We want an air-driven training glove for people whose right hand has gone weak after a stroke, to use at home. Plan on 20,000 sets a year, size M (about 85 mm across the knuckles). It should curl all five digits and straighten them again, from a flat hand to a loose fist: 60° at the fingers' knuckles and 80° at their middle joints, in 4 seconds or less each way. Closed, the five digits together should hold a full cup, 250 g. People must be able to leave out any one finger by hand, and to set the strength in at least five steps. If the power fails or someone hits the switch, the hand has to go slack by itself.

The arm is weak too, so put no more than 250 g on the hand, and nothing hard against the skin. Whatever doesn't sit on the hand must fit 230 x 180 x 80 mm on a bedside table, leads and hoses aside, and work with the hand 1.5 m away. It needs IP21 and two hours' running on a charge. It charges from our 12 V adaptor (5.5 x 2.1 plug) and takes the 3.5 mm plug of our switch glove for the good hand. The whole set, with those two, stays under 1.4 kg.

We sell online. Couriers will drop it, so nothing heavy may break loose, and leaks or a glove that a spouse can't get onto a limp hand will come straight back to us. The maker moulds plastics and sews sports goods. They can't process thermoplastic elastomers, their machines can't sew over hard parts, and their sewers can't gather cloth evenly.

The designer's answer:

**What each joint has to do**

A full cup shared by five digits is 0.05 kg at each fingertip. On a long finger the pad of the fingertip lies about 93 mm from the knuckle, so the knuckle needs 0.05 x 9.81 x 0.093 = 0.046 N m with the finger held straight. The middle joint needs 0.026 N m over its 53 mm. The knuckle is therefore the hard case, and it is hardest at the end of its travel, where the cloth is stretched most.

I don't want mechanical pivots. A rigid frame with hinges has to line up with joints that differ from hand to hand, and any error loads the joint. The wearer's own joints can be the bearings if I push along the back of the digit and let the cloth underneath hold its length. Pressure then curls the digit and suction straightens it.

One long bellows per finger would be simple, but a long finger turns through more than 200° in all, and a bellows held only at its ends would bow off the finger and leave the middle joint to chance. So I put short bellows over the joints, between open frames: three on each of the long fingers and two on the thumb. The little finger is shorter and also gets two, so its outer one bends two joints at once. That makes 13 in all.

**Sizing the bellows**

The axis lies 18 to 21 mm above the joints. With crests of 17 mm and roots of 10 mm the mean diameter is 13.5 mm, or 143 mm². At 90 kPa that pushes with 0.09 x 143 = 12.9 N, about 0.25 N m on a straight joint. As the joint bends, the bellows arches, its line of thrust sinks toward the joint, and it loses about 1.8 N mm a degree, and the cloth takes its share. The middle finger's knuckle travels 88°, including the part behind flat, and keeps 252 - 158 - 40 = 54 N mm. That beats the cup's 46, but not the 57 that it comes to with the finger's own weight. With a 14 mm crest the area falls to 113 mm², and the same sum leaves about 34 N mm, too little even for the cup alone. Growing wider is awkward, because the fingers lie 24 to 26 mm apart and the frames are already 18 mm wide.

For length, a straight joint leaves 18 mm between frames. A 90° bend at 20 mm depth adds 31 mm, so the bellows must reach about 49 mm. Twelve folds pack to 1.5 mm each and are blown at 4.8 mm, which gives 57.6 mm at rest, so the folds still push at the end of the stroke.

Opening has less pressure to work with. Suction of 60 kPa pulls with 8.6 N. I allow 5.6 N for the spring of the packed folds, which assumes a material of about 60 MPa, and the 3 N left give 0.06 N m on a straight joint.

The bellows are extrusion blow moulded in a polyester elastomer of 60 MPa at most, with a mean wall of 0.4 mm. This maker can't run it, so they come from an outside moulder, at a higher price. Of the common plastics that the maker can blow, LDPE is the most flexible, but it is at least twice as stiff: its packed folds would press with 11 N or more against 8.6 N of suction, and the hand wouldn't open. The folds are still the design's main risk.

**Holding air and cloth together**

Each neck is stretched 9 % over a 9.8 mm spigot and seals there. A hollow bead in the neck sits behind the clip's 2 mm wall, so suction can't pull it out. Clips, nipples and plugs are injection moulded in ABS; with 18 frames in a set, moulds are easily justified. The clips are open at both sides, and the necks snap in from one side.

Hard parts can't go under the sewing machines, so the whole glove is sewn first. A small plate with two studs then comes up through the cloth from inside, and a hot tip stakes the studs through the clip's open side. Foam cushions cover the plates. The thumb's root plate has none, as the wrap lies between it and the skin.

The backs are 2 mm stretch neoprene, die-cut as one panel a bellows. Gathered cloth is ruled out, so two 3 x 14.8 mm slots under each bellows open as the joint bends. The fingertip pockets are knit, heat-set on a last, which needs no gathering either. The 3 mm wrap opens on the little finger's side under a wide flap, so only the digits have to be worked into pockets, and the palm is laid in. Hook patches close the flap and the two straps.

**Air supply**

The pump weighs 250 g, the whole allowance for the hand, so pump and battery go into a table unit at the end of one 4 x 7 mm hose about 1.7 m long. To leave a finger out, I could put five solenoids in the unit. That means five hoses dragging on a weak arm, and up to 5 x 1.5 = 7.5 W on top of 9.3 W. Five bought stopcocks on the glove do it with no power. They are three-way ones, which vent the digit through a 1.5 mm hole when shut; a two-way one would trap its air, and keep the finger curled until someone opened the valve. A small manifold at the wrist feeds them from a welded distributor with six barbs. It hooks onto the wrap, and its rear wall pinches the hose so that a tug doesn't reach the barb. The 8 mm tubes bend no tighter than 24 mm on their centre line.

One diaphragm pump does both directions, with a three-way solenoid on its inlet and another on its outlet. A second pump would add 250 g; the solenoids weigh 24 g each. A pressure sensor lets the controller hold nine strengths from 50 to 90 kPa. A relief valve opens at 100 kPa, below the pump's 120. A normally open dump valve vents the line whenever its coil loses current.

I estimate 210 cm³ of free air for a stroke. At 5 L/min that takes 2.5 s.

**The table unit**

The shells are ABS with 3 mm walls. The pump lies in an EPDM sleeve, squeezed between five ribs and a stamped steel clamp. Two steel plates on foam hold down the battery and valves. The board hangs from the roof with its plugs downward. The four driver outputs share one type of plug and one pin-out, so a swap among them is possible, but it shows when the finished set is cycled. A glued film covers the roof's only opening, and the vents are in the floor, which stands on 3 mm feet.

Socket, jacks and switch go into the empty lower shell, where a spanner reaches the nuts. The air set is laid in 6.5 mm off its place and slid onto the socket's barb; pump and battery follow, then the clamps. Four screws from below close the case and open it again for service. On the glove, the chains are joined and leak-tested before they are riveted to the finished cloth.

**Check against the brief**

- Travel, curling: met by calculation at the fingers' knuckles, 70°, and at the long fingers' middle joints, 90°. Missed at the little finger's middle joint, which shares 90° with the end joint. A padded stay in its pocket must keep the end joint straight, so that the middle joint gets all 90°. Its length and place are still to be worked out, because the pocket lies close on the finger and folds up under the middle joint in a fist.
- Travel, straightening: at 60 MPa the packed folds press with 5.6 N against 8.6 N of suction, and the 3 N left give 0.06 N m on a straight joint; to be tested.
- Stroke time: 2.5 s to close by estimate; to be tested both ways.
- Full cup: missed. The worst knuckle keeps 54 N mm against 46 for the cup, but the finger's own weight, about 30 g at 38 mm, adds 0.03 x 9.81 x 38 = 11 and makes it 57, before any stiffness. A full cup can scald, so the fingers' root frames must lie flat on the hand: over 70° instead of 88° the knuckle keeps 252 - 126 - 32 = 94 N mm, but suction has no travel to spare. The fingers' slope, the wrap's front edge and the air lines have to be worked out together for that, and the grip then tested.
- Leaving a finger out: met. Strength steps: nine are planned; the controller's firmware is still to be written and tested.
- Going slack: met for the air, open for the folds. The dump valve vents every digit whose hand valve is open, and a shut hand valve vents its own. All of them rest in a loose curl, though, because the packed folds still push a straight joint with 5.6 x 20 = 112 N mm. You have yet to say whether that is slack enough; if not, the folds must be blown at a closer pitch, which takes some grip from the fist.
- On the hand: about 190 g by estimate; to be weighed. Nothing hard on the skin: met.
- Table unit: met, 208 x 154 x 71 mm with the air plug in. Distance: met, 1.7 m of hose.
- IP21: to be tested.
- Running time: 7.4 x 3.4 / 9.3 = 2.7 h by calculation with the 3400 mAh cells, or 2.16 h with a fifth lost to age; to be tested. Cells of 2600 mAh, which are the same size, would give 2.07 h when fresh, only 3 % over the target.
- Adaptor and switch-glove plugs: met, with a 5.5 x 2.1 and a 3.5 mm jack. The charging supply is planned for 1.5 A at 12 V; please confirm that your adaptor gives it.
- Whole set: about 1.2 kg by estimate without your adaptor and switch glove, which leaves 200 g for the two; to be weighed.
- Courier drops and fitting to a limp hand: to be tested.
- Leaks: to be tested, and the weakest point. I estimate a fold strain near 20 % in a fist, which LDPE won't take elastically for long. Samples in the elastomer must settle strain and stiffness before the blow mould is ordered.

**A cup that it can't hold and a bent fingertip**

The model that follows has neither the flat root frames nor the little finger's stay. Both hold up its release.

design.py (build123d, millimetres) builds the pieces and their assembly, and ends with product, the parts list, where each made piece names the folder of its shop programs. Its other words: bodies: what moves as one, the first standing still; joins: how the copies of a body hold; joints: a tree, each at 0 in the pose drawn; stops: copies that meet at the end of a range; springs: their two ends; cables: drawn only; order: each copy with the way it comes from, and how far; show: about six seconds of the product at work; stands: false if it is held, hung or bolted down; mounted: what a wall, door or bench holds; slings: cloth or cord fast to two bodies; yearly: how many are made in a year; spec: the ratings, loads, sizes and flows of such a product; drives: what moves each axis; tools: tool points with their payload. Part 1 of 3:

FILE: design.py
"""Pneumatic hand rehabilitation glove, right hand, size M, with its pump unit."""

from functools import cache
from math import acos, asin, atan2, cos, radians, sin, sqrt, tan

from build123d import *


# ---------------------------------------------------------------- sizes: bellows chains
# A digit's frame: X toward the tip along the bellows' axis, Z away from the finger, origin in its first middle clip.
FOLDS, FOLD_WALL = 12, 0.4
PACKED = FOLD_PITCH, CREST_D, ROOT_D, FOLD_R = 1.5, 17, 10, 0.35  # under suction
BLOWN = 4.8, 16.4, 10.5, 0.6  # the same sizes at rest
BELLOWS_L = FOLDS * FOLD_PITCH
NECK_D, NECK_BORE, NECK_L = 10, 9, 7.7
BEAD_D, BEAD_L, BEAD_RAMP, FLANGE_D = 10.8, 1.4, 0.4, 10.4  # the clip's wall lies between the first fold and the bead, which the spigot's crest swells to 11.4
SEAT_D, THROAT = 9.9, 9.6  # the seat squeezes the neck's wall by a fifth on its spigot
CLIP_L, CLIP_W, CLIP_TOP, CLIP_FOOT, CLIP_WALL, CLIP_R = 17, 18, 8.5, -9.5, 2, 1.8
TIP_TOP_L = 10.5
STUD_D, STUD_Y, STUD_HOLE, STUD_PROUD, STAKE_D, STAKE_H = 2, 5.8, 2.15, 3.2, 3.4, 1  # the proud end is staked to a head
COLLAR_D, CLAMPED = 3, 1.3  # the collars stop the plate with the cloth squeezed by a third
CLIP_PLATE_L, CLIP_PLATE_W, CLIP_PLATE_T = 8, 16, 1  # short along the digit, so that the cloth stretches under the clip's ends too
CUSHION_L, CUSHION_W, CUSHION_T, CUSHION_R = 13, 17.5, 1.5, 6
LINK = CLIP_L + BELLOWS_L
BARB_D, BARB_CREST, BARB_L, AIR_BORE = 5.3, 6, 6, 3  # for tube of 5 mm bore
SPIGOT_D, SPIGOT_CREST, SPIGOT_TIP, SPIGOT_BORE = 9.8, 10.5, 9.1, 6.4
YOKE_H, YOKE_W, YOKE_T, YOKE_PLAY = 11.8, 7, 1.2, 0.1  # the inlet nipple's stop
FLANGE_L, PLUG_HEAD = CLIP_L - 2 * NECK_L, 1.9
DRAFT = 1

# name: origin, spread toward the thumb, rise, roll, number of bellows
DIGITS = {
    "index": ((-50.5, -36, 161), 3, 29.5, -5, 3),
    "middle": ((-56.5, -10, 170), 0, 31.5, 4, 3),
    "ring": ((-54.5, 14, 163.5), -2, 28, 6, 3),
    "little": ((-54.5, 39, 155.5), -5, 30, 10, 2),
    "thumb": ((-37, -91, 81), 34, 12, -91, 2),
}
FINGERS, LONG = ("index", "middle", "ring", "little"), ("index", "middle", "ring")
# joint: depth under the bellows' axis, range from flat, place along the digit
KNUCKLE, MIDDLE_JOINT, END_JOINT = (21, 70, -23), (20, 90, LINK / 2), (18, 60, 1.5 * LINK)
LITTLE_JOINT, THUMB_KNUCKLE, THUMB_JOINT = (18, 90, LINK / 2), (21, 50, -20), (18, 60, LINK / 2)
FLAT_RISE = 13  # slope of the back of the hand

# ---------------------------------------------------------------- sizes: cloth
CLOTH, WRAP_CLOTH, TAPE = 2, 3, 0.8
STALL_W, THUMB_W, SHOULDER_R, BELLY_R = 23, 33, 2, 9.5
STALL_L, STALL_DEPTH, STALL_NOSE_R = 45, 15, 24
SEAM_Z, SEAM_RISE, EDGE_Z = -17.5, 7, -13.5
BAND_FLARE, BAND_MOUTH, THUMB_BAND_L = 22, 13, 28
BACK_SEAM = 2 * COLLAR_D  # from a middle clip's studs to the seam between two panels
EASE_W, EASE_L, EASE_PITCH = 3, 14.8, 12  # two slots under each bellows open as the joint bends, in place of cloth that gathers
TONGUE_W, TONGUE_END, TONGUE_R = {"index": 12.6, "thumb": 21}, -46, 3  # under the root clips; the one lies in the wrap's notch, the other laps the wrap
TACK_L = 10  # the bar tack at a tongue's end
NOTCH_Y, NOTCH_W, NOTCH_DEPTH = -14.5, 14, 4.5
THREAD, STITCH, HEM = 0.55, 2.6, 1.5
STRAP_W, STRAP_L, STRAP_R, PATCH_L, PATCH_W = 30, 78, 14, 27, 15
HOOK_L, HOOK_W, HOOK_R = 31, 19, 2
SADDLE_R, SADDLE_SKEW, SADDLE_RUN, SADDLE_TURN, SADDLE_LAP = 13, 14, 8, 118, 12
PALM_STRAP_R, PALM_STRAP_REACH = 8, 38
# The wrap is one die-cut panel, rolled round the hand; it opens on the little finger's side, under the flap.
WRAP = Pos(0, -2, 89) * Rot(18, 0, 0)
WRAP_FRONT, CUFF = -20, 75
PALM_R, BINDING_W, WRAP_GAP, WRAP_LAP = 20, 6, 0.6, 4.5
PALM_BINDING = (-52, -31)  # from and to, across the palm
WRAP_SIDES = {  # flats: the way it faces, from +Y toward +Z; distance at the front and at the cuff; radius of the roll onto the next
    "far": (0, 54, 35, 10),
    "little": (34, 51, 30.5, 16),
    "manifold": (59, 48, 25.5, 24),
    "back": (80, 49.5, 25, 24),
    "index": (112, 54, 29.5, 14),
    "strap": (144, 53.5, 34.5, 14),
    "thumb": (180, 62, 35.5, 15),
    "palm": (270, 20, 36, PALM_R),
}
STRAP = Plane((-34, -56.5, 106.5), (0.98, 0.19, -0.06), (0.2, -0.93, 0.31)).location

# ---------------------------------------------------------------- sizes: valves, manifold, tubes
TUBE_D, TUBE_BORE, THUMB_TUBE_D, THUMB_TUBE_BORE, HOSE_D, HOSE_BORE = 8, 5, 6, 4, 7, 4
BEND = 3  # least radius of a tube's centre line, in diameters
BARREL_D, BARREL_H, PLUG_D, HUB_D, WING_SPAN, VALVE_TOP = 8.4, 13, 5.6, 10.4, 25, 12
VALVE_PORT, VALVE_VENT = BARREL_D / 2 + 0.2, 1.5
# Each valve stands on the straight between the two bends of its air line; they are staggered, so that the wings pass each other.
VALVES = {  # from the root clip to the first corner, from there to the valve, its roll, and from the last corner to the gallery
    "index": (15.5, 19, -14, 22.5),
    "middle": (12, 15.5, -3, 24),
    "ring": (11.5, 23, 11, 24),
    "little": (13.5, 17, 29, 23.5),
}
THUMB_VALVE = (11, 15, -70, (40, -53.5, 61))  # likewise, and the point that it aims at
MANIFOLD = Pos(50, 1, 130) * Rot(0, 14, 0) * Rot(-13, 0, 0)
BOX_REAR, BOX_CORNER, BOX_PEAK, BOX_SIDE, BOX_BOW = 20, -18, -24, 34, 38
BOX_H, BOX_WALL, BOX_R, BOX_SCREW_X, BOX_SCREW_Y, BOX_SEAT_Z, BOX_BOSS_Z = 8.2, 2, 3, 7, 32.4, -6.2, -4.6
BOX_PATCH_Y = 9  # its hook patch lies where the wrap is flat
PORT_PITCH, REAR_PORT_Y, GALLERY_L, GALLERY_D, GALLERY_BORE = 18, 20, 62, 7.6, 4.6
PORT_Y = {name: (k - 1.5) * PORT_PITCH for k, name in enumerate(FINGERS)}
CAP_T, CAP_PILOT, CAP_SHEAR_L, CAP_SHEAR = 1.2, 1, 1.2, 0.25  # flange, pilot, and the length and interference of the band that melts
GALLERY_PORT = GALLERY_D / 2 + 0.2
THUMB_LOOP = ((62, -48, 58), (99, -39, 70), (114, -30, 96), (99, -21, 119))

# ---------------------------------------------------------------- sizes: the hand that wears it
HAND_ROWS = (  # x, y and z of the middle, half width, half height
    (-52, 0, 121, 28, 5), (-46, 0, 119, 37, 9), (-34, -1, 114, 42, 15), (-20, -3, 108, 42, 21), (10, -4, 98, 37, 26),
    (42, -3, 90, 33, 28), (CUFF, -2, 81, 28, 26), (96, -2, 68, 29, 29), (117, -2, 54, 31, 34), (138, -2, 40, 33, 40),
)
PHALANGES = {  # rows in the digit's frame: x, top, bottom, half width
    "first": ((-30, -19, -34, 4), (-27, -14.5, -41, 7.5), (-18, -12.6, -44, 9.2), (-5, -13.2, -41, 9.3), (8, -13, -37, 9), (17, -12.5, -29, 8)),
    "second": ((18, -12.5, -29, 8), (26, -13, -30.5, 8.7), (40, -13.2, -29.5, 8.6), (52, -12.5, -26, 7)),
    "end": ((18, -12.5, -26, 7), (26, -13, -27.5, 8.5), (33, -13.2, -24.5, 8), (38, -13.5, -20.5, 6), (40, -14.8, -17.5, 2.5)),
    "little first": ((-27, -17, -28, 4), (-24, -14.5, -31, 7.5), (-16, -12.8, -31, 9), (0, -13.2, -29.5, 8.7), (17, -12.5, -26, 7)),
    "thumb first": ((-27, -17, -27, 5), (-24, -14.5, -30, 9), (-16, -12.8, -31, 11.5), (0, -13.2, -30, 11.5), (17, -12.5, -26, 9)),
    "metacarpal": ((-56, -17, -34, 7), (-44, -13.2, -34, 9), (-35, -13.2, -31, 9.1), (-28, -13.2, -27, 8.5), (-24, -14.5, -23, 5)),
}

# ---------------------------------------------------------------- sizes: pump unit, all
# It is the glove's only motor. Its frame: origin under the middle of the lower shell, the hose leaves toward -X.
FOOT_D, FOOT_H = 12, 3
UNIT = Pos(325, 100, FOOT_H)
UNIT_L, UNIT_W, UNIT_R, SEAM_H, UNIT_H, WALL, SHELL_DRAFT, LIP, RIB = 180, 154, 26, 44, 68, 3, 1.5, 2, 1.6
CASE_SCREWS = [(x, y) for x in (-76, 76) for y in (-57, 57)]
FEET = [(x, y) for x in (-52, 52) for y in (-56, 56)]
TOWER_H, PUMP_DECK, DECK, BOSS_D, PILOT_D, CLEAR_D = 46, 22, 24.5, 6, 2.3, 3.3
PUMP = Pos(0, 37, 27)
MOTOR_D, MOTOR_L, HEAD_D, HEAD_L, PUMP_PORT_Z = 38, 56, 42, 36, 10
SLEEVE_X, SLEEVE_L, SLEEVE_D, SLEEVE_BORE, SQUEEZE = 28, 30, 44, 37, 0.15
SLEEVE_WALL = (sqrt(SLEEVE_D**2 - SLEEVE_BORE**2 + MOTOR_D**2) - MOTOR_D) / 2  # stretched over the motor
CLAMP_R = round(MOTOR_D / 2 + SLEEVE_WALL * (1 - SQUEEZE), 1)
CRADLE_RIBS, CRADLE_PITCH = 5, 6
STEEL, CLAMP_W, CLAMP_SCREW_Y, CLAMP_END = 1, 22, 28, 34
AIR_Y, AIR_Z, AIR_SLIDE = -37, 17, 6.5  # the air set is laid in so far from its place, and slid onto the socket's barb
CROSS = Pos(-16, AIR_Y, AIR_Z)
CROSS_PORT, SOLENOID_Y, SOLENOID_W, SOLENOID_HEAD, SOLENOID_FRAME = 4, 25, 15, 12, 26
DUMP_L, DUMP_W, DUMP_HEAD = 20, 13, 6
RELIEF_D, RELIEF_L = 9, 16
SENSOR_AT, SENSOR_W, SENSOR_H, TAP_D, TAP_RISE = (-9.5, -21), 7, 3.5, 3, 35
SENSOR_TUBE_D, SENSOR_TUBE_BORE, SENSOR_LOOP_Y, SENSOR_LOOP_Z = 4, 2.5, 10, 31
PIPE_X = -67
BATTERY, BATTERY_SIZE = Pos(48.5, -34.5, DECK), (37, 68, 18.6)
PLATE_L, PLATE_W, PLATE_R, PLATE_HOLES = 62, 14, 3, (12, 25)
PAD_W, PAD_R, PAD_T, PAD_FITTED, PAD_X = 12, 1, 3, 2, ((-24.5, 0, 24.5), (-6.5, 6.5))
PLATES = (Pos(8, AIR_Y, DECK + PAD_FITTED) * Rot(0, 0, 90), BATTERY * Pos(0, 11.5, PAD_FITTED))
BOARD_Z, BOARD_T, BOARD_L, BOARD_W, BOARD_R = 53.5, 1.6, 112, 90, 3
BOARD_SCREWS = [(x, y) for x in (-51, 51) for y in (-26, 39)]
DISPLAY_AT, DISPLAY_SIZE = (0, 26), (50.3, 19, 8)
BUZZER_AT = (-40, 26)  # it is heard through the vents in the floor
KEYS, KEY_D = [(k * 19, -22) for k in range(-2, 3)], 9
PLUG_Y, WIRE_D, LOOP_Y, LOOP_R = -38, 1.3, -66, 4.6
PLUG_PITCH, PLUG_H = {"XH": 2.5, "PH": 2}, {"XH": 9.8, "PH": 8}  # JST XH and PH; the height is that of the mated pair
HEADER, HEADER_WALL = {"XH": (5.8, 7), "PH": (4.5, 6)}, 0.8  # width and height
# Only the four driver outputs, which have one pin-out, share a plug. Switch and charger take their plugs' outer ways, which no narrower plug can bridge.
PLUGS = {  # x, series, ways
    "mirror": (-43, "PH", 2), "inlet valve": (-31, "XH", 2), "outlet valve": (-19, "XH", 2), "dump valve": (-7, "XH", 2), "pump": (5, "XH", 2),
    "battery": (18, "XH", 3), "switch": (31, "XH", 4), "charger": (43, "PH", 3),
}
OUTPUTS = ("inlet valve", "outlet valve", "dump valve", "pump")
PANEL_L, PANEL_W, PANEL_R, PANEL_T = 146, 126, 16, 0.5
FITTINGS = {"air": (-1, AIR_Y, AIR_Z, 10), "mirror": (-1, -42, 37, 6), "charger": (1, -42, 35, 8), "switch": (1, 0, 33, None)}  # wall, y, z, thread
SWITCH_CUT, SWITCH_CATCH = (19.8, 12.9), 0.5  # KCD1 rocker, 21 x 15, in a panel of 2 to 3 mm
HOSE_IN, HOSE_OUT = ((93, 30, 106), (110, 46, 70), (142, 46, 46), (190, 16, 35)), ((179, -5, 4.5), (177, 31, 10), (186, 54, 16.5))
COIL, COIL_R, COIL_TURNS, COIL_PITCH = Pos(240, -50, HOSE_D / 2 + 0.1), 55, 3.75, 7.4

LOW, HIGH, MID = Align.MIN, Align.MAX, Align.CENTER
UP, DOWN = (MID, MID, LOW), (MID, MID, HIGH)


# ---------------------------------------------------------------- frames and shared shapes
def pose(origin, spread, rise, roll=0):
    return Pos(*origin) * Rot(0, 0, 180 + spread) * Rot(0, -rise, 0) * Rot(roll, 0, 0)


def digit(name):
    return pose(*DIGITS[name][:4])


def last_clip(name):
    """The last middle clip of a digit."""
    return digit(name) * Pos((DIGITS[name][4] - 2) * LINK, 0, 0)


def root_clip(name):
    return digit(name) * Pos(-LINK, 0, 0)


def spot(frame, x=0, y=0, z=0):
    return (frame * Pos(x, y, z)).position


def way(frame, x=0, y=0, z=0):
    return spot(frame, x, y, z) - frame.position


def turned(outline, axis=Axis.X):
    """A solid of revolution from (along, radius) points."""
    points = [(a, r, 0) if axis == Axis.X else (r, 0, a) for a, r in outline]
    return Solid.revolve(Face(Wire.make_polygon(points)), 360, axis)


def barb(start, length=BARB_L):
    """Outline of a hose barb for a 5 mm bore, from its shoulder to its tip."""
    return [(start, BARB_D / 2), (start + length - 2.5, BARB_D / 2), (start + length - 2.5, BARB_CREST / 2), (start + length, BARB_D / 2 - 0.3)]


def spigot(start):
    """Outline of the spigot for a bellows' neck; its crest catches in the neck's bead, and its tip in the clip's seat."""
    crest = start + NECK_L - CLIP_WALL - BEAD_L
    return [(start, SPIGOT_D / 2), (crest, SPIGOT_D / 2), (crest, SPIGOT_CREST / 2), (crest + BEAD_L, SPIGOT_TIP / 2), (start + NECK_L - 0.5, SPIGOT_TIP / 2), (start + NECK_L, NECK_BORE / 2 - 0.4)]


def lines(points):
    return [Edge.make_line(a, b) for a, b in zip(points, points[1:])]


def both_ends(outline):
    return [(-a, r) for a, r in reversed(outline)] + outline


def prism(outline, y0=-60, y1=60):
    """A side view (x, z), drawn out across."""
    return Solid.extrude(Face(Wire.make_polygon([(x, y0, z) for x, z in outline])), (0, y1 - y0, 0))


def fold_line(sides, thickness):
    """The underside of a cloth seen along its folds (X). From the origin toward -Y and +Y: lengths, or (inner radius, angle) of a roll."""
    runs = []
    for side, steps in zip((-1, 1), sides):
        at, heading, edges = Vector(), 0, []
        for step in steps:
            length, turn = (step, 0) if not isinstance(step, tuple) else ((step[0] + thickness * (step[1] > 0)) * radians(abs(step[1])), radians(step[1]))
            ends = []
            for part in (0.5, 1):
                chord = 2 * length / turn * sin(turn * part / 2) if turn else length * part
                ends.append(at + Vector(0, side * cos(heading + turn * part / 2), sin(heading + turn * part / 2)) * chord)
            edges.append(Edge.make_three_point_arc(at, *ends) if turn else Edge.make_line(at, ends[1]))
            at, heading = ends[1], heading + turn
        runs.append(edges)
    return Wire(runs[0][::-1] + runs[1])


def cloth(sides, keep, thickness=CLOTH):
    """Die-cut cloth, rolled along X: what lies inside keep, with edges square to its face."""
    sheet = Shell.extrude(fold_line(sides, thickness).moved(Pos(-150, 0, 0)), (300, 0, 0)).clean()
    side = sheet.faces().sort_by_distance((0, 0, 0))[0].normal_at(Vector()).Z
    return Solid.thicken(Shell(sheet.intersect(keep).faces()), thickness * side).clean()


def hose(path, outer, bore, cuffs=()):
    """A soft tube along a path; cuffs are the ends (0, 1) where a larger barb swells it."""
    with BuildPart() as tube:
        start = Plane(path @ 0, z_dir=path % 0)
        add(Solid.sweep(Face(Wire.make_circle(outer / 2, start), [Wire.make_circle(bore / 2, start)]), path))
        for end in cuffs:
            inward = (path % end) * (1 - 2 * end)
            with Locations(Plane(path @ end, inward, inward.cross(Vector(0, 0, 1)))):
                add(turned([(0, bore / 2 + 0.1), (0, TUBE_D / 2 - 0.2), (BARB_L, TUBE_D / 2 - 0.2), (BARB_L + 3, outer / 2 - 0.1), (BARB_L + 3, bore / 2 + 0.1)]))
                add(turned([(-1, 0), (-1, TUBE_BORE / 2), (BARB_L + 0.3, TUBE_BORE / 2), (BARB_L + 2, bore / 2 - 0.1), (BARB_L + 2, 0)]), mode=Mode.SUBTRACT)
    return tube.part


def piped(corners, outer=TUBE_D, bore=TUBE_BORE):
    """A short tube: straight runs, with a bend of the least radius at each corner."""
    with BuildLine() as path:
        FilletPolyline(*corners, radius=BEND * outer)
    return hose(path.wire(), outer, bore)


def route(start, out, end, into, through=(), straight=(BARB_L, BARB_L)):
    """A tube's centre line: straight over each barb, and curved between."""
    a, b = start + out * straight[0], end - into * straight[1]
    return Wire([Edge.make_line(start, a), Edge.make_spline([a, *map(Vector, through), b], [out, into], scale=False), Edge.make_line(b, end)])


# ---------------------------------------------------------------- bellows chain
def fold_edges(state, side):
    """The folds' outer (1) or inner (-1) face as (along, radius): straight flanks between round roots and crests."""
    pitch, crest_d, root_d, radius = state
    root_r, crest_r = radius - side * FOLD_WALL / 2, radius + side * FOLD_WALL / 2
    root, crest = Vector(-pitch / 2, (root_d - FOLD_WALL) / 2 + radius), Vector(0, (crest_d - FOLD_WALL) / 2 - radius)
    slope = atan2(crest.Y - root.Y, pitch / 2) + asin(2 * radius / (crest - root).length)
    square = Vector(sin(slope), -cos(slope))
    low, high = root + square * root_r, crest - square * crest_r
    fold = [
        Edge.make_tangent_arc((root.X, root.Y - root_r), (1, 0), low), Edge.make_line(low, high),
        Edge.make_three_point_arc(high, (0, crest.Y + crest_r), (-high.X, high.Y)),
        Edge.make_line((-high.X, high.Y), (-low.X, low.Y)), Edge.make_tangent_arc((-low.X, low.Y), (cos(slope), -sin(slope)), (-root.X, root.Y - root_r)),
    ]
    return [Pos((k - (FOLDS - 1) / 2) * pitch, 0) * edge for k in range(FOLDS) for edge in fold]


def bellows_outlines(state=PACKED):
    """Edges of a bellows' outside and inside, from neck to neck; each neck has a hollow bead, which lies behind the clip's wall."""
    half, rise, outlines = FOLDS * state[0] / 2, (BEAD_D - NECK_D) / 2, []
    bead = half + CLIP_WALL + 0.1
    for side, neck in ((1, NECK_D / 2), (-1, NECK_BORE / 2)):
        folds = fold_edges(state, side)
        end = [(half, (folds[-1] @ 1).Y), (half + BEAD_RAMP, neck), (bead, neck), (bead + BEAD_RAMP, neck + rise), (bead + BEAD_L, neck + rise), (bead + BEAD_L + BEAD_RAMP, neck), (half + NECK_L, neck)]
        outlines.append(lines(both_ends(end)[: len(end)]) + folds + lines(end))
    return outlines


def make_bellows(state=PACKED):
    """Blown with its folds open, and drawn as suction packs it."""
    outside, inside = bellows_outlines(state)
    with BuildPart() as bellows:
        with BuildSketch():
            with BuildLine():
                add(outside + inside)
                Line(outside[0] @ 0, inside[0] @ 0)
                Line(outside[-1] @ 1, inside[-1] @ 1)
            make_face()
        revolve(axis=Axis.X)
    return bellows.part


def clip_sides(top_l):
    return [(-CLIP_L / 2, CLIP_FOOT), (CLIP_L / 2, CLIP_FOOT), (top_l - CLIP_L / 2, CLIP_TOP), (-CLIP_L / 2, CLIP_TOP)]


def clip_window(top_l):
    with BuildPart() as window:
        with BuildSketch(Plane.XZ) as side:
            Polygon(*clip_sides(top_l), align=None)
            offset(amount=-CLIP_WALL, kind=Kind.INTERSECTION)
            fillet(side.vertices(), CLIP_R / 2)
        extrude(amount=CLIP_W / 2, both=True, taper=-DRAFT / 2)
    return window.part


def clip_frame(top_l):
    with BuildPart() as frame:
        with BuildSketch(Plane.XZ) as side:
            Polygon(*clip_sides(top_l), align=None)
            fillet(side.vertices(), CLIP_R)
        extrude(amount=CLIP_W / 2, both=True, taper=DRAFT * 0.6)
    return frame.part


def keyhole(depth=CLIP_WALL + 0.2):
    """Seat of a bellows' neck in a clip's end wall, with a throat and a lead-in toward one side."""
    with BuildPart() as seat:
        with BuildSketch(Plane.YZ.offset(CLIP_L / 2 - CLIP_WALL - 0.2)):
            Circle(SEAT_D / 2)
            Polygon((0, -THROAT / 2), (SEAT_D / 4, -THROAT / 2), (CLIP_W / 2, -BEAD_D / 2), (CLIP_W / 2, BEAD_D / 2), (SEAT_D / 4, THROAT / 2), (0, THROAT / 2), align=None)
        extrude(amount=depth)
    return seat.part


def stud_holes():
    """Through a clip's foot, with a lead-in from below"""
    radius, top = STUD_HOLE / 2, CLIP_WALL + 0.2
    return [Pos(0, side * STUD_Y, CLIP_FOOT) * turned([(0, 0), (0, radius + 0.15), (0.3, radius), (top, radius), (top, 0)], Axis.Z) for side in (-1, 1)]


def clip(top_l, seats):
    with BuildPart() as part:
        add(clip_frame(top_l))
        add(clip_window(top_l), mode=Mode.SUBTRACT)
        for end in seats:
            add(keyhole(), rotation=(0, 90 - 90 * end, 0) if len(seats) > 1 else (0, 0, 180), mode=Mode.SUBTRACT)
        add(stud_holes(), mode=Mode.SUBTRACT)
    return part.part


def make_clip():
    return clip(CLIP_L, (-1, 1))


def make_tip_clip():
    return clip(TIP_TOP_L, (-1,))


def make_clip_plate(staked=True):
    """A twin rivet, pushed through the cloth from inside the sewn glove; a hot tip stakes each stud through the clip's open side. Origin on the clip's foot"""
    length = CLIP_WALL if staked else CLIP_WALL + STUD_PROUD
    with BuildPart() as plate:
        with BuildSketch(Plane.XY.offset(-CLAMPED)):
            SlotOverall(CLIP_PLATE_W, CLIP_PLATE_L, rotation=90)
        extrude(amount=-CLIP_PLATE_T)
        fillet(plate.edges().group_by(Axis.Z)[0], CLIP_PLATE_T / 2)
        with GridLocations(1, 2 * STUD_Y, 1, 2):
            Cylinder(COLLAR_D / 2, CLAMPED, align=DOWN)
            Cone(STUD_D / 2, STUD_D / 2 - length * tan(radians(DRAFT * 0.6)), length, align=UP)
        if staked:
            with Locations(*[(0, side * STUD_Y, CLIP_WALL) for side in (-1, 1)]):
                Cylinder(STAKE_D / 2, STAKE_H, align=UP)
        chamfer(plate.edges().group_by(Axis.Z)[-1], 0.3)
    return plate.part


def make_cushion():
    """Jersey-faced foam, stuck under a clip plate: it keeps the plate and its edges off the skin"""
    with BuildPart() as cushion:
        with BuildSketch():
            RectangleRounded(CUSHION_L, CUSHION_W, CUSHION_R)
        extrude(amount=CUSHION_T)
    return cushion.part


def make_nipple():
    """Joins two necks, and backs them through the clip's walls."""
    with BuildPart() as nipple:
        with BuildSketch():
            Polygon(*both_ends([(FLANGE_L / 2, FLANGE_D / 2), *spigot(FLANGE_L / 2), (CLIP_L / 2, SPIGOT_BORE / 2)]), align=None)
        revolve(axis=Axis.X)
    return nipple.part


def make_inlet_nipple():
    """Joins the first neck and the digit's tube. Its yoke bears on the root clip's rear wall against pressure and tugs, and the clip's roof keeps it from turning"""
    flange, rear = (FLANGE_L / 2, FLANGE_D / 2), CLIP_WALL + YOKE_PLAY - CLIP_L / 2
    tube_end = [(-a, r) for a, r in reversed([flange, *barb(FLANGE_L / 2), (FLANGE_L / 2 + BARB_L, AIR_BORE / 2)])]
    with BuildPart() as nipple:
        with BuildSketch():
            Polygon(*tube_end, flange, *spigot(FLANGE_L / 2), (CLIP_L / 2, SPIGOT_BORE / 2), (FLANGE_L / 2, SPIGOT_BORE / 2 - 0.1), (FLANGE_L / 2, AIR_BORE / 2), align=None)
        revolve(axis=Axis.X)
        with BuildSketch(Plane.XZ):
            with Locations(*[(rear, side * (YOKE_H - YOKE_T) / 2) for side in (-1, 1)]):
                Rectangle(-rear, YOKE_T, align=(LOW, MID))
            Rectangle(FLANGE_L - 0.1, YOKE_H)
        extrude(amount=YOKE_W / 2, both=True, taper=DRAFT * 0.6)
        Cylinder(AIR_BORE / 2, FLANGE_L, rotation=(0, 90, 0), mode=Mode.SUBTRACT)
    return nipple.part


def make_end_plug():
    """Shuts the last neck, and bears on the tip clip's sloping wall; cored from its inner end"""
    with BuildPart() as plug:
        with BuildSketch():
            Polygon((-PLUG_HEAD, 0), (-PLUG_HEAD, FLANGE_D / 2 - 0.5), (-PLUG_HEAD + 0.5, FLANGE_D / 2), (0, FLANGE_D / 2), *spigot(0), (NECK_L, SPIGOT_BORE / 2), (0, SPIGOT_BORE / 2 - 0.1), (0, 0), align=None)
        revolve(axis=Axis.X)
    return plug.part


# ---------------------------------------------------------------- cloth of the digits
# Here each joint has its own panel, butt-glued and blind-stitched to the next under a clip
LINING = Pos(0, 0, CLIP_FOOT - CLOTH)
STALL = Pos(0, 0, SEAM_Z) * Rot(0, -SEAM_RISE, 0)
BAND = Pos(LINK, 0, 0) * STALL * Pos(0, 0, -STALL_DEPTH - 0.5) * Rot(0, SEAM_RISE - BAND_FLARE, 0)
SIDE_EDGE = {"index": [(-11, -14.5), (-16, -18), (-21, -23), (-26, -32), (-38, -43)], "little": [(-10, -19), (-17, -25)]}  # of the outer fingers' knuckle panels
ON_STALL = (BACK_SEAM, SEAM_Z + BACK_SEAM * tan(radians(SEAM_RISE)))  # where the last seam between two panels meets the stall
SHORT_BAND = STALL * Pos(0, 0, -STALL_DEPTH) * Rot(0, SEAM_RISE, 0)


def back_folds(width, angles=(90, 90)):
    return [[width / 2 - CLOTH - SHOULDER_R, (SHOULDER_R, -angle), 50] for angle in angles]


def belly_folds(width):
    return ([width / 2 - BELLY_R, (BELLY_R - CLOTH, 90), 40],) * 2


def ahead_of_wrap(frame):
    return frame.inverse() * Solid.make_box(200, 400, 400, Plane((WRAP_FRONT - 200, -200, -100)))


def stall_body(width, wall=0.0, past=0.0):
    """The finger's pocket under its seam, a boat with a blunt bow; past lets it run on beyond seam and mouth."""
    bow = STALL_L - STALL_NOSE_R * sin(acos(1 - STALL_DEPTH / STALL_NOSE_R))
    with BuildPart() as boat:
        with BuildSketch(Plane.YZ.offset(bow)):
            with Locations((0, wall - STALL_DEPTH)):
                keel = Rectangle(width - 2 * wall, STALL_NOSE_R - wall - 0.5, align=(MID, LOW))
            fillet(keel.vertices().group_by(Axis.Y)[0], BELLY_R - wall)
        section = boat.pending_faces[0]
        revolve(axis=Axis((bow, 0, STALL_NOSE_R - STALL_DEPTH), (0, -1, 0)), revolution_arc=90)
        extrude(section, amount=bow + past, dir=(-1, 0, 0))
        split(bisect_by=Plane.XY.offset(past), keep=Keep.BOTTOM)
    return boat.part


def make_stall(width=STALL_W):
    with BuildPart() as stall:
        add(stall_body(width))
        add(stall_body(width, CLOTH, 1), mode=Mode.SUBTRACT)
    return stall.part


def punched(joint, *clips):
    """What the die takes out of a back: the slots over its joint, and two holes for each clip plate's collars."""
    with BuildPart(mode=Mode.PRIVATE) as punches:
        with BuildSketch():
            with Locations(*[(joint + side * EASE_PITCH / 2, 0) for side in (-1, 1)]):
                SlotOverall(EASE_L, EASE_W, rotation=90)
            with Locations(*[(x, side * STUD_Y) for x in clips for side in (-1, 1)]):
                Circle(COLLAR_D / 2)
        extrude(amount=CLOTH, both=True)
    return punches.part


def make_tip_back(width=STALL_W):
    with BuildPart(mode=Mode.PRIVATE) as keep:
        with BuildSketch(Plane(LINING.inverse() * STALL)) as plan:
            Rectangle(STALL_L + 0.5, width + 2, align=(LOW, MID))
            fillet(plan.vertices().group_by(Axis.X)[-1], BELLY_R + 1)
        extrude(amount=10)
        split(bisect_by=Plane.YZ.offset(BACK_SEAM))
    with BuildPart() as back:
        add(cloth(back_folds(width), keep.part - punched(LINK / 2, LINK)))
    return back.part


def make_middle_back():
    outline = [(BACK_SEAM, 0), (BACK_SEAM, EDGE_Z), (BAND_MOUTH, SEAM_Z), (LINK, SEAM_Z), (LINK + BACK_SEAM, ON_STALL[1]), (LINK + BACK_SEAM, 0)]
    with BuildPart() as back:
        add(cloth(back_folds(STALL_W), LINING.inverse() * prism(outline) - punched(LINK / 2, LINK)))
    return back.part


def make_band():
    """Under the middle joint; the notch at its front is the slit at the finger's crease."""
    stall = Pos(LINK, 0, 0) * STALL
    front = [spot(stall, x, 0, z) for x, z in ((0, 0), (0, -10), (-4, -12), (-5, -22))]
    outline = [(BAND_MOUTH, SEAM_Z), *[(p.X, p.Z) for p in front], (BAND_MOUTH - 3, -48), (BAND_MOUTH + 1, -30)]
    with BuildPart() as band:
        add(cloth(belly_folds(STALL_W), BAND.inverse() * prism(outline)))
    return band.part


def knuckle_folds(name):
    return back_folds(THUMB_W if name == "thumb" else STALL_W, {"index": (90, 70), "little": (80, 90)}.get(name, (90, 90)))


def make_knuckle_back(name):
    """From the wrap's front edge to the first middle clip; it carries the whole root clip, if need be on a tongue whose end is tacked to the wrap.

    The outer fingers' panels reach down the hand's sides.
    """
    hem = 2 - KNUCKLE[0]
    top = [(-75, 20), (BACK_SEAM, 20), *([(BACK_SEAM, EDGE_Z), (0, EDGE_Z)] if name in LONG else [ON_STALL, (0, SEAM_Z)])]
    web = [(-75, SEAM_Z)] if name == "thumb" else [(-10, hem), (-27, hem), (-36, EDGE_Z), (-75, EDGE_Z)]
    far, near = [top + SIDE_EDGE[name] + [(-75, SIDE_EDGE[name][-1][1])] if name == outer else top + web for outer in ("little", "index")]
    with BuildPart(mode=Mode.PRIVATE) as keep:
        add(LINING.inverse() * (prism(far, -40, 0).fuse(prism(near, 0, 40)) & ahead_of_wrap(digit(name))))
        if name in TONGUE_W:
            with BuildSketch(Plane((TONGUE_END, 0, 0))):
                RectangleRounded(LINK, TONGUE_W[name], TONGUE_R, align=(LOW, MID))
            extrude(amount=1, both=True)
    with BuildPart() as back:
        add(cloth(knuckle_folds(name), keep.part - punched(-LINK / 2, -LINK, 0)))
    return back.part


def make_short_band(name):
    """Under the first joint of the thumb or the little finger."""
    low = spot(STALL, z=-25)
    rear, width = ((-THUMB_BAND_L, SEAM_Z), THUMB_W) if name == "thumb" else (SIDE_EDGE[name][0], STALL_W)
    with BuildPart() as band:
        add(cloth(belly_folds(width), SHORT_BAND.inverse() * prism([rear, (0, SEAM_Z), (low.X, low.Z), (-10, low.Z)])))
    return band.part


# ---------------------------------------------------------------- wrap, flap and straps
def wrap_flat(name):
    """A flat of the wrap: X toward the cuff, Z outward."""
    facing, front, cuff, _ = WRAP_SIDES[name]
    turn, length = Rot(facing, 0, 0), CUFF - WRAP_FRONT
    return Plane(spot(turn, WRAP_FRONT, front), spot(turn, length, cuff - front), spot(turn, front - cuff, length))


@cache
def wrap_body(grow=0.0, past=0.0):
    """All that the wrap's outer face encloses, grown by so much; past lets it run on beyond both ends."""
    flats = [wrap_flat(name) for name in WRAP_SIDES]
    with BuildPart() as body:
        with Locations((WRAP_FRONT - past, 0, 0)):
            Box(CUFF - WRAP_FRONT + 2 * past, 200, 200, align=(LOW, MID, MID))
        for side in flats:
            split(bisect_by=side.offset(grow), keep=Keep.BOTTOM)
        for side, following, (*_, radius) in zip(flats, flats[1:] + flats[:1], WRAP_SIDES.values()):
            fillet(body.edges().filter_by(Axis((0, 0, 0), side.z_dir.cross(following.z_dir))), radius + grow)
    return body.part


# The flap's frame: X along the wrap's far lower corner, Z away from the palm, Y toward the far side.
FAR, PALM = wrap_flat("far"), wrap_flat("palm")
FLAP = WRAP * Plane((WRAP_FRONT, FAR.origin.Y - PALM_R - 2, PALM.origin.Z), FAR.z_dir.cross(PALM.z_dir), PALM.z_dir).location


def wrap_opening():
    return WRAP.inverse() * FLAP * Solid.make_box(300, PALM_R, WRAP_GAP, Plane((-150, PALM_R / 2, -PALM_R - WRAP_LAP)))


def wrap_notch():
    return Solid.make_box(2 * NOTCH_DEPTH, NOTCH_W, 100, Plane((WRAP_FRONT - NOTCH_DEPTH, NOTCH_Y - NOTCH_W / 2, 0)))


def wrap_skin():
    return Shell((Shell(wrap_body().faces().filter_by(Plane.YZ, reverse=True)) - [wrap_opening(), wrap_notch()]).faces())


def make_wrap():
    with BuildPart() as wrap:
        add(Solid.thicken(wrap_skin(), -WRAP_CLOTH))
    return wrap.part


def slab(x0, x1):
    return Solid.make_box(x1 - x0, 200, 200, Plane((x0, -100, -100)))


def make_cuff_binding():
    with BuildPart() as binding:
        add(wrap_body(TAPE, 2) & slab(CUFF - BINDING_W, CUFF + 0.5 + TAPE))
        add([wrap_body(0, 0.5), wrap_body(-WRAP_CLOTH, 2), wrap_opening()], mode=Mode.SUBTRACT)
    return binding.part


def make_palm_binding():
    """Along the palm's front edge, from the thumb to the flap."""
    with BuildPart() as binding:
        add(wrap_body(TAPE, 2))
        add(wrap_body(0, 0.5), mode=Mode.SUBTRACT)
        with Locations((WRAP_FRONT, PALM_BINDING[0], -10)):
            Box(BINDING_W, PALM_BINDING[1] - PALM_BINDING[0], PALM_R, align=(LOW, LOW, HIGH), mode=Mode.INTERSECT)
    return binding.part


FLAP_RUN, FLAP_TURN, FLAP_R, FLAP_ROOT = 1.3, 92, 22, 11  # its root laps the wrap beyond the opening
FLAP_FOLDS = ([80], [FLAP_RUN, (PALM_R, -FLAP_TURN), FLAP_ROOT])
FLAP_PLAN = ((18, 40), (-6, -62), (-50, -62), (-78, 0), (-78, 40))
PALM_STRAP = FLAP * Pos(8, -52, WRAP_CLOTH + TAPE) * Rot(0, 0, 148)


def flap_plan(inset=0.0):
    with BuildPart() as plan:
        with BuildSketch(Plane.XY.offset(5)) as outline:
            Polygon(*FLAP_PLAN, align=None)
            fillet(outline.vertices().group_by(Axis.Y)[0], FLAP_R)
            fillet(outline.vertices().sort_by_distance(FLAP_PLAN[3])[0], FLAP_R)
            if inset:
                offset(amount=-inset)
        extrude(amount=-3 * PALM_R - bool(inset))
    return plan.part


def make_flap():
    """Sewn to the wrap on the little finger's side, where the wrap opens, and hooked over the palm."""
    with BuildPart() as flap:
        add(cloth(FLAP_FOLDS, flap_plan(), WRAP_CLOTH))
    return flap.part


def make_flap_binding():
    with BuildPart() as binding:
        add(cloth(([80], [FLAP_RUN, (PALM_R + WRAP_CLOTH, -FLAP_TURN), FLAP_ROOT]), Pos(0, 0, -WRAP_CLOTH) * (flap_plan(0.01) - flap_plan(BINDING_W)), TAPE))
    return binding.part


def make_strap():
    with BuildPart() as strap:
        with BuildSketch() as plan:
            Rectangle(STRAP_L, STRAP_W, align=(LOW, MID))
            fillet(plan.vertices().group_by(Axis.X)[-1], STRAP_R)
        extrude(amount=CLOTH)
    return strap.part


def make_hook_patch():
    with BuildPart() as patch:
        with BuildSketch():
            RectangleRounded(HOOK_L, HOOK_W, HOOK_R)
        extrude(amount=TAPE)
    return patch.part


SADDLE = STRAP * Pos(4, 0, CLOTH) * Rot(0, 0, 90 + SADDLE_SKEW)
SADDLE_FOLDS = ([0.5], [SADDLE_RUN, (SADDLE_R, -SADDLE_TURN), SADDLE_LAP])
SADDLE_END = SADDLE * Pos(0, SADDLE_RUN, -SADDLE_R) * Rot(-SADDLE_TURN, 0, 0) * Pos(0, 0, SADDLE_R + CLOTH)


def palm_roll():
    """Frame and angle of the roll that takes the palm strap from the flap up onto the saddle's end."""
    palm, lap, along = way(PALM_STRAP, z=1), way(SADDLE_END, z=1), way(PALM_STRAP, 1)
    run = (lap.dot(SADDLE_END.position - PALM_STRAP.position + palm * PALM_STRAP_R) - PALM_STRAP_R) / lap.dot(along)
    return Plane(PALM_STRAP.position + along * run, lap.cross(palm), palm).location, palm.get_angle(lap)


PALM_ROLL, PALM_TURN = palm_roll()
PALM_FOLDS = ([STRAP_L + STRAP_W], [(PALM_STRAP_R, -PALM_TURN), 60])


def make_palm_strap():
    """A straight strip, like the other strap but longer; its roll runs askew."""
    kink, strap = PALM_STRAP_R * radians(PALM_TURN) / 2, PALM_ROLL.inverse() * PALM_STRAP
    edges = []
    for side in (-1, 1):
        tail, tip = (spot(strap, x, side * STRAP_W / 2) for x in (STRAP_L, -PALM_STRAP_REACH))
        edges += [(tail.X, tail.Y), (tail.X + (tip.X - tail.X) * (kink - tail.Y) / (tip.Y - tail.Y), kink), (tip.X, kink + (tip.Y - kink) * cos(radians(PALM_TURN)))][::side]
    with BuildPart(mode=Mode.PRIVATE) as keep:
        with BuildSketch() as plan:
            Polygon(*edges, align=None)
            fillet(plan.vertices().sort_by(Axis.Y)[:2], STRAP_R)
        extrude(amount=70, both=True)
    with BuildPart() as strip:
        add(cloth(PALM_FOLDS, keep.part))
    return strip.part


def make_saddle():
    """Passes through the web between thumb and index, and joins the two straps; it is cut away under the index finger"""
    half = STRAP_W / 2
    with BuildPart() as saddle:
        add(cloth(SADDLE_FOLDS, prism([(-half, 5), (half, 5), (half, 2 - SADDLE_R), (1, -SADDLE_R - 6), (-4, -40), (-half, -40)])))
    return saddle.part


# ---------------------------------------------------------------- stitching that shows
def thread(stitches):
    """A thread through (point, outward, along) places, half sunk in the cloth."""
    sections = [Wire.make_polygon([at + out * THREAD * 0.7, at + along.cross(out) * THREAD, at - out * THREAD * 0.5, at - along.cross(out) * THREAD]) for at, out, along in stitches]
    with BuildPart() as line:
        add(Solid.make_loft(sections, ruled=True), clean=False)
    return line.part


def zigzag(path, out=None, swing=1.0):
    """Overlock along a seam; out is the cloth's normal, or else the seam lies in XY and faces away from its left."""
    count, stitches = 2 * round(path.length / STITCH), []
    for k in range(count + 1):
        along = path % (k / count)
        normal = Vector(out) if out else along.cross(Vector(0, 0, 1))
        stitches.append((path @ (k / count) + along.cross(normal) * swing * (-1) ** k, normal, along))
    return thread(stitches)


def make_stall_seam(width=STALL_W):
    edge = stall_body(width).faces().sort_by(Axis.Z)[-1].outer_wire()
    path = Wire(edge.edges().sort_by(Axis.X)[1:])
    return zigzag(path if (path @ 0).Y < 0 else Wire([e.reversed() for e in path.edges()][::-1]))


def make_band_seam(length=LINK - BAND_MOUTH):
    half = (length - 1) / 2
    return zigzag(Edge.make_line((-half, 0, 0), (half, 0, 0)))


def make_back_seam(width, edge):
    """Blind stitch on the inside, from edge to edge across the glued joint of two panels"""
    wall = LINING.position.Z - SHOULDER_R - edge
    line = fold_line([steps[:2] + [wall] * (wall > THREAD) for steps in back_folds(width)], CLOTH)
    count = 2 * round(line.length / STITCH)
    places = [(line @ (k / count), line % (k / count)) for k in range(count + 1)]
    return thread([(at + Vector(HEM * (-1) ** k, 0, 0), Axis.X.direction.cross(along), along) for k, (at, along) in enumerate(places)])


def make_tack_seam():
    return zigzag(Edge.make_line((0, -TACK_L / 2, 0), (0, TACK_L / 2, 0)), (0, 0, 1), THREAD)


def make_box_stitch():
    with BuildPart() as stitch:
        with BuildSketch():
            RectangleRounded(PATCH_L + THREAD, PATCH_W + THREAD, 1)
            RectangleRounded(PATCH_L - THREAD, PATCH_W - THREAD, 0.5, mode=Mode.SUBTRACT)
        extrude(amount=THREAD / 2, both=True)
    return stitch.part


def make_saddle_seam():
    line = fold_line(SADDLE_FOLDS, CLOTH)
    count = 2 * round(line.length / STITCH)
    places = [(line @ (k / count), line % (k / count)) for k in range(1, count) if (line @ (k / count)).Z > -SADDLE_R - 4]
    return thread([(at + along.cross(Axis.X.direction) * CLOTH + Vector((-1) ** k, 0, 0), along.cross(Axis.X.direction), along) for k, (at, along) in enumerate(places)])


def stitch_on(piece, path, swing=THREAD / 2):
    """Stitches on a piece's face, along a path that lies in it."""
    count, faces, stitches = 2 * round(path.length / STITCH), piece.faces(), []
    for k in range(1, count):
        at, along = path @ (k / count), path % (k / count)
        out = min(faces, key=lambda face: face.distance_to(at)).normal_at(at)
        stitches.append((at + along.cross(out) * swing * (-1) ** k, out, along))
    return thread(stitches)


def girth(x, grow=0.0):
    """The edges round the wrap at x."""
    return (wrap_body(grow, 2) & slab(x, CUFF)).faces().sort_by(Axis.X)[0].outer_wire()


def make_wrap_seam(side):
    """Zigzag over the butt seam between the orange panels and the black wrap: from the index finger to the thumb (-1), or to the little finger (1)."""
    edges = (girth(WRAP_FRONT + 1.2) - wrap_notch()).edges()
    run = edges.filter_by(lambda edge: edge.center().Z > edge.center().Y / 3 and (edge.center().Y - NOTCH_Y) * side > 0)
    return stitch_on(wrap_body(), Wire(run), 1)


def make_cuff_seam():
    return stitch_on(wrap_body(TAPE, 2), Wire((girth(CUFF - BINDING_W + HEM, TAPE) - wrap_opening()).edges()))


def make_flap_seam():
    flap, inside = make_flap(), cloth(FLAP_FOLDS, flap_plan(BINDING_W - HEM), WRAP_CLOTH + TAPE)
    top = inside.edges().filter_by(lambda edge: edge.distance_to(flap) > TAPE / 2)
    across = top.filter_by(lambda edge: edge.center().Y > 0 and edge.bounding_box().size.X > FLAP_R)
    return stitch_on(make_flap_binding().moved(Pos(0, 0, WRAP_CLOTH)), Wire(top - across))


def hem(panel, side, outline):
    """Top stitch along a raw edge of a back, which is given as seen from that side."""
    edge = Edge.make_spline([(x, side * 40, z + HEM) for x, z in outline])
    points = [panel.find_intersection_points(Axis(edge @ (k / 12), (0, -side, 0)))[0][0] for k in range(13)]
    return stitch_on(panel, Edge.make_spline(points))


def make_hem_seam(name):
    """Down an outer finger's knuckle panel."""
    outline = [(0, EDGE_Z if name in LONG else SEAM_Z), *SIDE_EDGE[name][:4]]
    return hem(LINING * make_knuckle_back(name), 1 if name == "index" else -1, [(x - HEM / 2, z) for x, z in outline])


def make_edge_seam(side):
    """The side seam of a long finger runs on from its band, along the back's bare edge."""
    return hem(LINING * cloth(back_folds(STALL_W), slab(-LINK, LINK)), side, [(-2 * HEM, EDGE_Z), (BACK_SEAM, EDGE_Z), (BAND_MOUTH + HEM, SEAM_Z - 1)])


# ---------------------------------------------------------------- hand valves
def make_valve_body():
    """Bought three-way stopcock with 5 mm barbs: shut, it opens the digit's port at +X to the vent at +Y. The notch in its collar limits the plug to a quarter turn."""
    with BuildPart() as body:
        Cylinder(BARREL_D / 2, BARREL_H)
        with Locations((0, 0, BARREL_H / 2 - 0.9), (0, 0, 0.9 - BARREL_H / 2)):
            Cylinder(HUB_D / 2 - 0.2, 1.8)
        add(turned(both_ends([(VALVE_PORT, BARB_D / 2 + 0.7), *barb(VALVE_PORT), (VALVE_PORT + BARB_L, AIR_BORE / 2)])))
        Cylinder(PLUG_D / 2, BARREL_H, mode=Mode.SUBTRACT)
        Cylinder(AIR_BORE / 2, BARREL_D + 1, rotation=(0, 90, 0), mode=Mode.SUBTRACT)
        Cylinder(VALVE_VENT / 2, BARREL_D, rotation=(-90, 0, 0), align=UP, mode=Mode.SUBTRACT)
        with Locations((0, 0, BARREL_H / 2 - 1.2)):
            add(valve_sector(110, 0.1), mode=Mode.SUBTRACT)
    return body.part


def valve_sector(angle, play=0.0):
    inner = BARREL_D / 2 - 0.3 - play
    section = Face(Wire.make_polygon([(inner, 0, -play), (HUB_D / 2 - 0.2 + play, 0, -play), (HUB_D / 2 - 0.2 + play, 0, 1.4), (inner, 0, 1.4)]))
    return Solid.revolve(section, angle, Axis.Z).rotate(Axis.Z, 35)

def make_valve_plug():
    top, tight = BARREL_H / 2 + 0.1, PLUG_D / 2 + 0.015
    with BuildPart() as plug:
        add(turned([(-top - 1.2, 0), (-top - 1.2, tight - 0.3), (-top, tight + 0.5), (-top, tight), (top, tight), (top, HUB_D / 2), (VALVE_TOP - 0.6, HUB_D / 2), (VALVE_TOP, HUB_D / 2 - 0.6), (VALVE_TOP, 0)], Axis.Z))
        with BuildSketch(Plane.XY.offset(VALVE_TOP - 4)):
            SlotOverall(WING_SPAN, 3.4)
        extrude(amount=4, taper=2)
        with Locations((0, 0, VALVE_TOP)):
            Cylinder(2.4, 4.5, align=DOWN, mode=Mode.SUBTRACT)
        with Locations((0, 0, BARREL_H / 2 - 1.2)):
            add(valve_sector(20))
        Cylinder(AIR_BORE / 2, BARREL_D, rotation=(0, 90, 0), mode=Mode.SUBTRACT)
        Cylinder(VALVE_VENT / 2, PLUG_D, rotation=(90, 0, 0), align=UP, mode=Mode.SUBTRACT)  # a quarter turn brings this branch to the digit's port
    return plug.part


# ---------------------------------------------------------------- manifold
def box_plan(inset):
    """Bowed ends, a straight rear and a shallow point toward the fingers."""
    with BuildSketch() as plan:
        with BuildLine():
            Polyline((BOX_CORNER, -BOX_SIDE), (BOX_PEAK, 0), (BOX_CORNER, BOX_SIDE))
            ThreePointArc((BOX_CORNER, BOX_SIDE), (0, BOX_BOW), (BOX_REAR, BOX_SIDE - 1))
            Line((BOX_REAR, BOX_SIDE - 1), (BOX_REAR, 1 - BOX_SIDE))
            ThreePointArc((BOX_REAR, 1 - BOX_SIDE), (0, -BOX_BOW), (BOX_CORNER, -BOX_SIDE))
        make_face()
        fillet(plan.vertices(), BOX_R + 1)
        if inset:
            offset(amount=-inset)
    return plan.face()


def box_half(side, wall=0.0):
    """Solid outside of the lid (side 1) or base (-1), or with wall the room in it."""
    height = BOX_H - wall
    with BuildPart() as half:
        loft([box_plan(wall), Pos(0, 0, side * height) * box_plan(wall + height * tan(radians(DRAFT * 1.5)))], ruled=True)
        fillet(half.faces().sort_by(Axis.Z)[-1 if side > 0 else 0].edges(), 0.7 if wall else 1.5)
    return half.part


def tube_ports():
    """The tubes pass the walls at the seam; the rear wall pinches the two long ones, to keep a tug off their barbs."""
    ports = [(BOX_PEAK - 2, y, TUBE_D + 0.2) for y in PORT_Y.values()] + [(BOX_REAR - 8, -REAR_PORT_Y, THUMB_TUBE_D - 0.5), (BOX_REAR - 8, REAR_PORT_Y, HOSE_D - 0.7)]
    return [Solid.make_cylinder(d / 2, 12, Plane((x, y, 0), z_dir=(1, 0, 0))) for x, y, d in ports]


def cradles(side):
    """Ribs that hold the distributor from above and below"""
    with BuildPart() as ribs:
        with BuildSketch(Plane.XY.offset(side * (BOX_H - BOX_WALL + 0.2))):
            with GridLocations(1, 1.6 * PORT_PITCH, 1, 2):
                Rectangle(GALLERY_D + 4, 1.3)
        extrude(amount=-side * (BOX_H - BOX_WALL - 1), taper=DRAFT)
        Cylinder(GALLERY_D / 2 + 0.1, GALLERY_L, rotation=(90, 0, 0), mode=Mode.SUBTRACT)
    return ribs.solids()


def box_screw_hole():
    return turned([(-BOX_H, 0), (-BOX_H, 2.4), (BOX_SEAT_Z, 2.3), (BOX_SEAT_Z, 1.25), (BOX_BOSS_Z, 1.25), (BOX_BOSS_Z, 0)], Axis.Z)


def make_manifold_base():
    with BuildPart() as base:
        add(box_half(-1))
        add(box_half(-1, BOX_WALL), mode=Mode.SUBTRACT)
        add(cradles(-1))
        with Locations(*[(BOX_SCREW_X, side * BOX_SCREW_Y, 0) for side in (-1, 1)]):
            add(turned([(1 - BOX_H, 0), (1 - BOX_H, 3.8), (BOX_BOSS_Z + 1.2, 3.7), (BOX_BOSS_Z + 1.2, 2.6), (BOX_BOSS_Z, 2.35), (BOX_BOSS_Z, 0)], Axis.Z))  # the cup centres the lid's boss
            add(box_screw_hole(), mode=Mode.SUBTRACT)
        add(tube_ports(), mode=Mode.SUBTRACT)
    return base.part


def make_manifold_lid():
    ceiling = BOX_H - BOX_WALL
    with BuildPart() as lid:
        add(box_half(1))
        add(box_half(1, BOX_WALL), mode=Mode.SUBTRACT)
        extrude(Pos(0, 0, BOX_H) * box_plan(3.2), amount=0.3, dir=(0, 0, -1), mode=Mode.SUBTRACT)  # label recess
        add(cradles(1))
        with Locations(*[(BOX_SCREW_X, side * BOX_SCREW_Y, 0) for side in (-1, 1)]):
            add(turned([(BOX_BOSS_Z, 0), (BOX_BOSS_Z, 2.2), (ceiling + 0.2, 2.35), (ceiling + 0.2, 0)], Axis.Z))
            add(turned([(BOX_BOSS_Z, 0), (BOX_BOSS_Z, 1.15), (BOX_BOSS_Z + 0.4, 0.875), (ceiling - 1.5, 0.78), (ceiling - 1.5, 0)], Axis.Z), mode=Mode.SUBTRACT)
        with Locations(*[(BOX_SCREW_X, side * (BOX_SCREW_Y + 2.5), 0.3) for side in (-1, 1)]):
            Box(1.4, 2, ceiling, align=UP)
        add(tube_ports(), mode=Mode.SUBTRACT)
    return lid.part


GALLERY_PORTS = [Pos(0, y, 0) * Rot(0, 0, 180) for y in PORT_Y.values()] + [Pos(0, side * REAR_PORT_Y, 0) for side in (-1, 1)]


def gallery_bore(side):
    return turned([(0, 0), (0, GALLERY_BORE / 2 - 0.25), (GALLERY_L / 2 - 2, GALLERY_BORE / 2), (GALLERY_L / 2, GALLERY_BORE / 2), (GALLERY_L / 2, 0)]).rotate(Axis.Z, 90 * side)


def make_distributor():
    """One gallery with six barbs"""
    with BuildPart() as gallery:
        Cylinder(GALLERY_D / 2, GALLERY_L, rotation=(90, 0, 0))
        with Locations(*GALLERY_PORTS):
            add(turned([(0, 0), (0, BARB_D / 2 + 0.5), (GALLERY_PORT, BARB_D / 2 + 0.5), *barb(GALLERY_PORT), (GALLERY_PORT + BARB_L, 0)]))
            Cylinder(AIR_BORE / 2, GALLERY_PORT + BARB_L, rotation=(0, 90, 0), align=UP, mode=Mode.SUBTRACT)
        add([gallery_bore(-1), gallery_bore(1)], mode=Mode.SUBTRACT)
    return gallery.part


def make_gallery_cap():
    """Welded into each end of the gallery by ultrasound: a pilot centres it, and the band behind is a shear joint, drawn as moulded"""
    band, pilot, end = (GALLERY_BORE + CAP_SHEAR) / 2, GALLERY_BORE / 2 - 0.05, CAP_SHEAR_L + CAP_PILOT
    with BuildPart() as cap:
        with BuildSketch():
            Polygon((-CAP_T, 0), (-CAP_T, GALLERY_D / 2 - 0.5), (0, GALLERY_D / 2 - 0.5), (0, band), (CAP_SHEAR_L, band), (CAP_SHEAR_L + 0.2, pilot), (end - 0.3, pilot), (end, pilot - 0.3), (end, 0), align=None)
        revolve(axis=Axis.X)
    return cap.part


# ---------------------------------------------------------------- tubes on the glove
def air_line(name):
    """The first corner of a digit's air line, its valve's frame, and the point that it runs on to."""
    lead, run, roll, last = VALVES.get(name, THUMB_VALVE)
    corner = spot(root_clip(name), -lead)
    aim = Vector(last) if name == "thumb" else spot(MANIFOLD, -last, PORT_Y[name])
    forward = (corner - aim).normalized()
    return corner, Plane(corner - forward * run, forward, forward.cross(Vector(0, 0, 1)).cross(forward)).location * Rot(roll, 0, 0), aim


def valve_at(name):
    return air_line(name)[1]


def make_root_tube(name):
    corner, valve, _ = air_line(name)
    return piped([spot(root_clip(name), -FLANGE_L / 2), corner, spot(valve, VALVE_PORT)])


def make_feed_tube(name):
    _, valve, corner = air_line(name)
    if name == "thumb":
        path = route(spot(valve, -VALVE_PORT), way(valve, -1), spot(MANIFOLD, GALLERY_PORT, -REAR_PORT_Y), way(MANIFOLD, -1), THUMB_LOOP, (BARB_L + 4, BOX_REAR))
        return hose(path, THUMB_TUBE_D, THUMB_TUBE_BORE, (0, 1))
    return piped([spot(valve, -VALVE_PORT), corner, spot(MANIFOLD, -GALLERY_PORT, PORT_Y[name])])


def make_supply_hose():
    """1.7 m long; what is spare lies coiled on the table"""
    plug, eighths = UNIT * fitting("air"), round(8 * COIL_TURNS)
    coil = [spot(COIL * Rot(0, 0, -45 * k), 0, COIL_R, (eighths - k) * COIL_PITCH / 8) for k in range(eighths + 1)]
    path = route(spot(MANIFOLD, GALLERY_PORT, REAR_PORT_Y), way(MANIFOLD, 1), spot(plug, z=18), way(plug, z=-1), (*HOSE_IN, *coil, *HOSE_OUT), (BOX_REAR - 2, BARB_L + 4))
    return hose(path, HOSE_D, HOSE_BORE, (0, 1))


def limb(rows, grow=0.0):
    return Solid.make_loft([Wire([Edge.make_ellipse(a + grow, b + grow, Plane((x, y, z), (0, 1, 0), (1, 0, 0)))]) for x, y, z, a, b in rows])


def flesh(kind, grow=0.0):
    return limb([(x, 0, (top + low) / 2, half, (top - low) / 2) for x, top, low, half in PHALANGES[kind]], grow)


def make_phalanx(kind):
    """Each ends in a socket for the ball of the next."""
    with BuildPart() as phalanx:
        add(flesh(kind))
        ball = {"second": MIDDLE_JOINT, "end": END_JOINT}.get(kind)
        socket = {"first": MIDDLE_JOINT, "end": None}.get(kind, END_JOINT)
        if ball:
            with Locations((LINK / 2, 0, -ball[0])):
                Sphere(ball[0] + CLIP_FOOT - CLOTH - 0.8, rotation=(90, 0, 0))
        if socket:
            with Locations((LINK / 2 + LINK * (kind == "second"), 0, -socket[0])):
                Sphere(socket[0] + CLIP_FOOT - CLOTH - 0.7, rotation=(90, 0, 0), mode=Mode.SUBTRACT)
    return phalanx.part


FIRST = {"index": "first", "middle": "first", "ring": "first", "little": "little first", "thumb": "thumb first"}


def make_palm():
    with BuildPart() as palm:
        add(limb(HAND_ROWS))
        add(limb(((-40, -59, 78, 4, 5), (-32, -52, 78, 9, 11), (-18, -41, 79, 14, 15), (5, -29, 81, 17, 17), (35, -15, 84, 14, 14))))  # ball of the thumb
        add(WRAP * limb(((-44, 4, 17, 18, 4), (-34, 2, 11, 36, 12), (-18, -2, 5, 48, 20), (20, -2, 0, 40, 22), (55, 0, -5, 29, 22))))  # heel
        for name in DIGITS:  # each root clip bears on a metacarpal, whose head holds the knuckle
            add(digit(name) * flesh("metacarpal"))
        add(WRAP * (slab(WRAP_FRONT - 1, CUFF) - wrap_body(-WRAP_CLOTH, 2)), mode=Mode.SUBTRACT)
        for name, kind in FIRST.items():
            add(digit(name) * flesh(kind, 0.1), mode=Mode.SUBTRACT)
    return palm.part


# ---------------------------------------------------------------- pump unit: shells
def lean(z):
    return abs(z - SEAM_H) * tan(radians(SHELL_DRAFT))
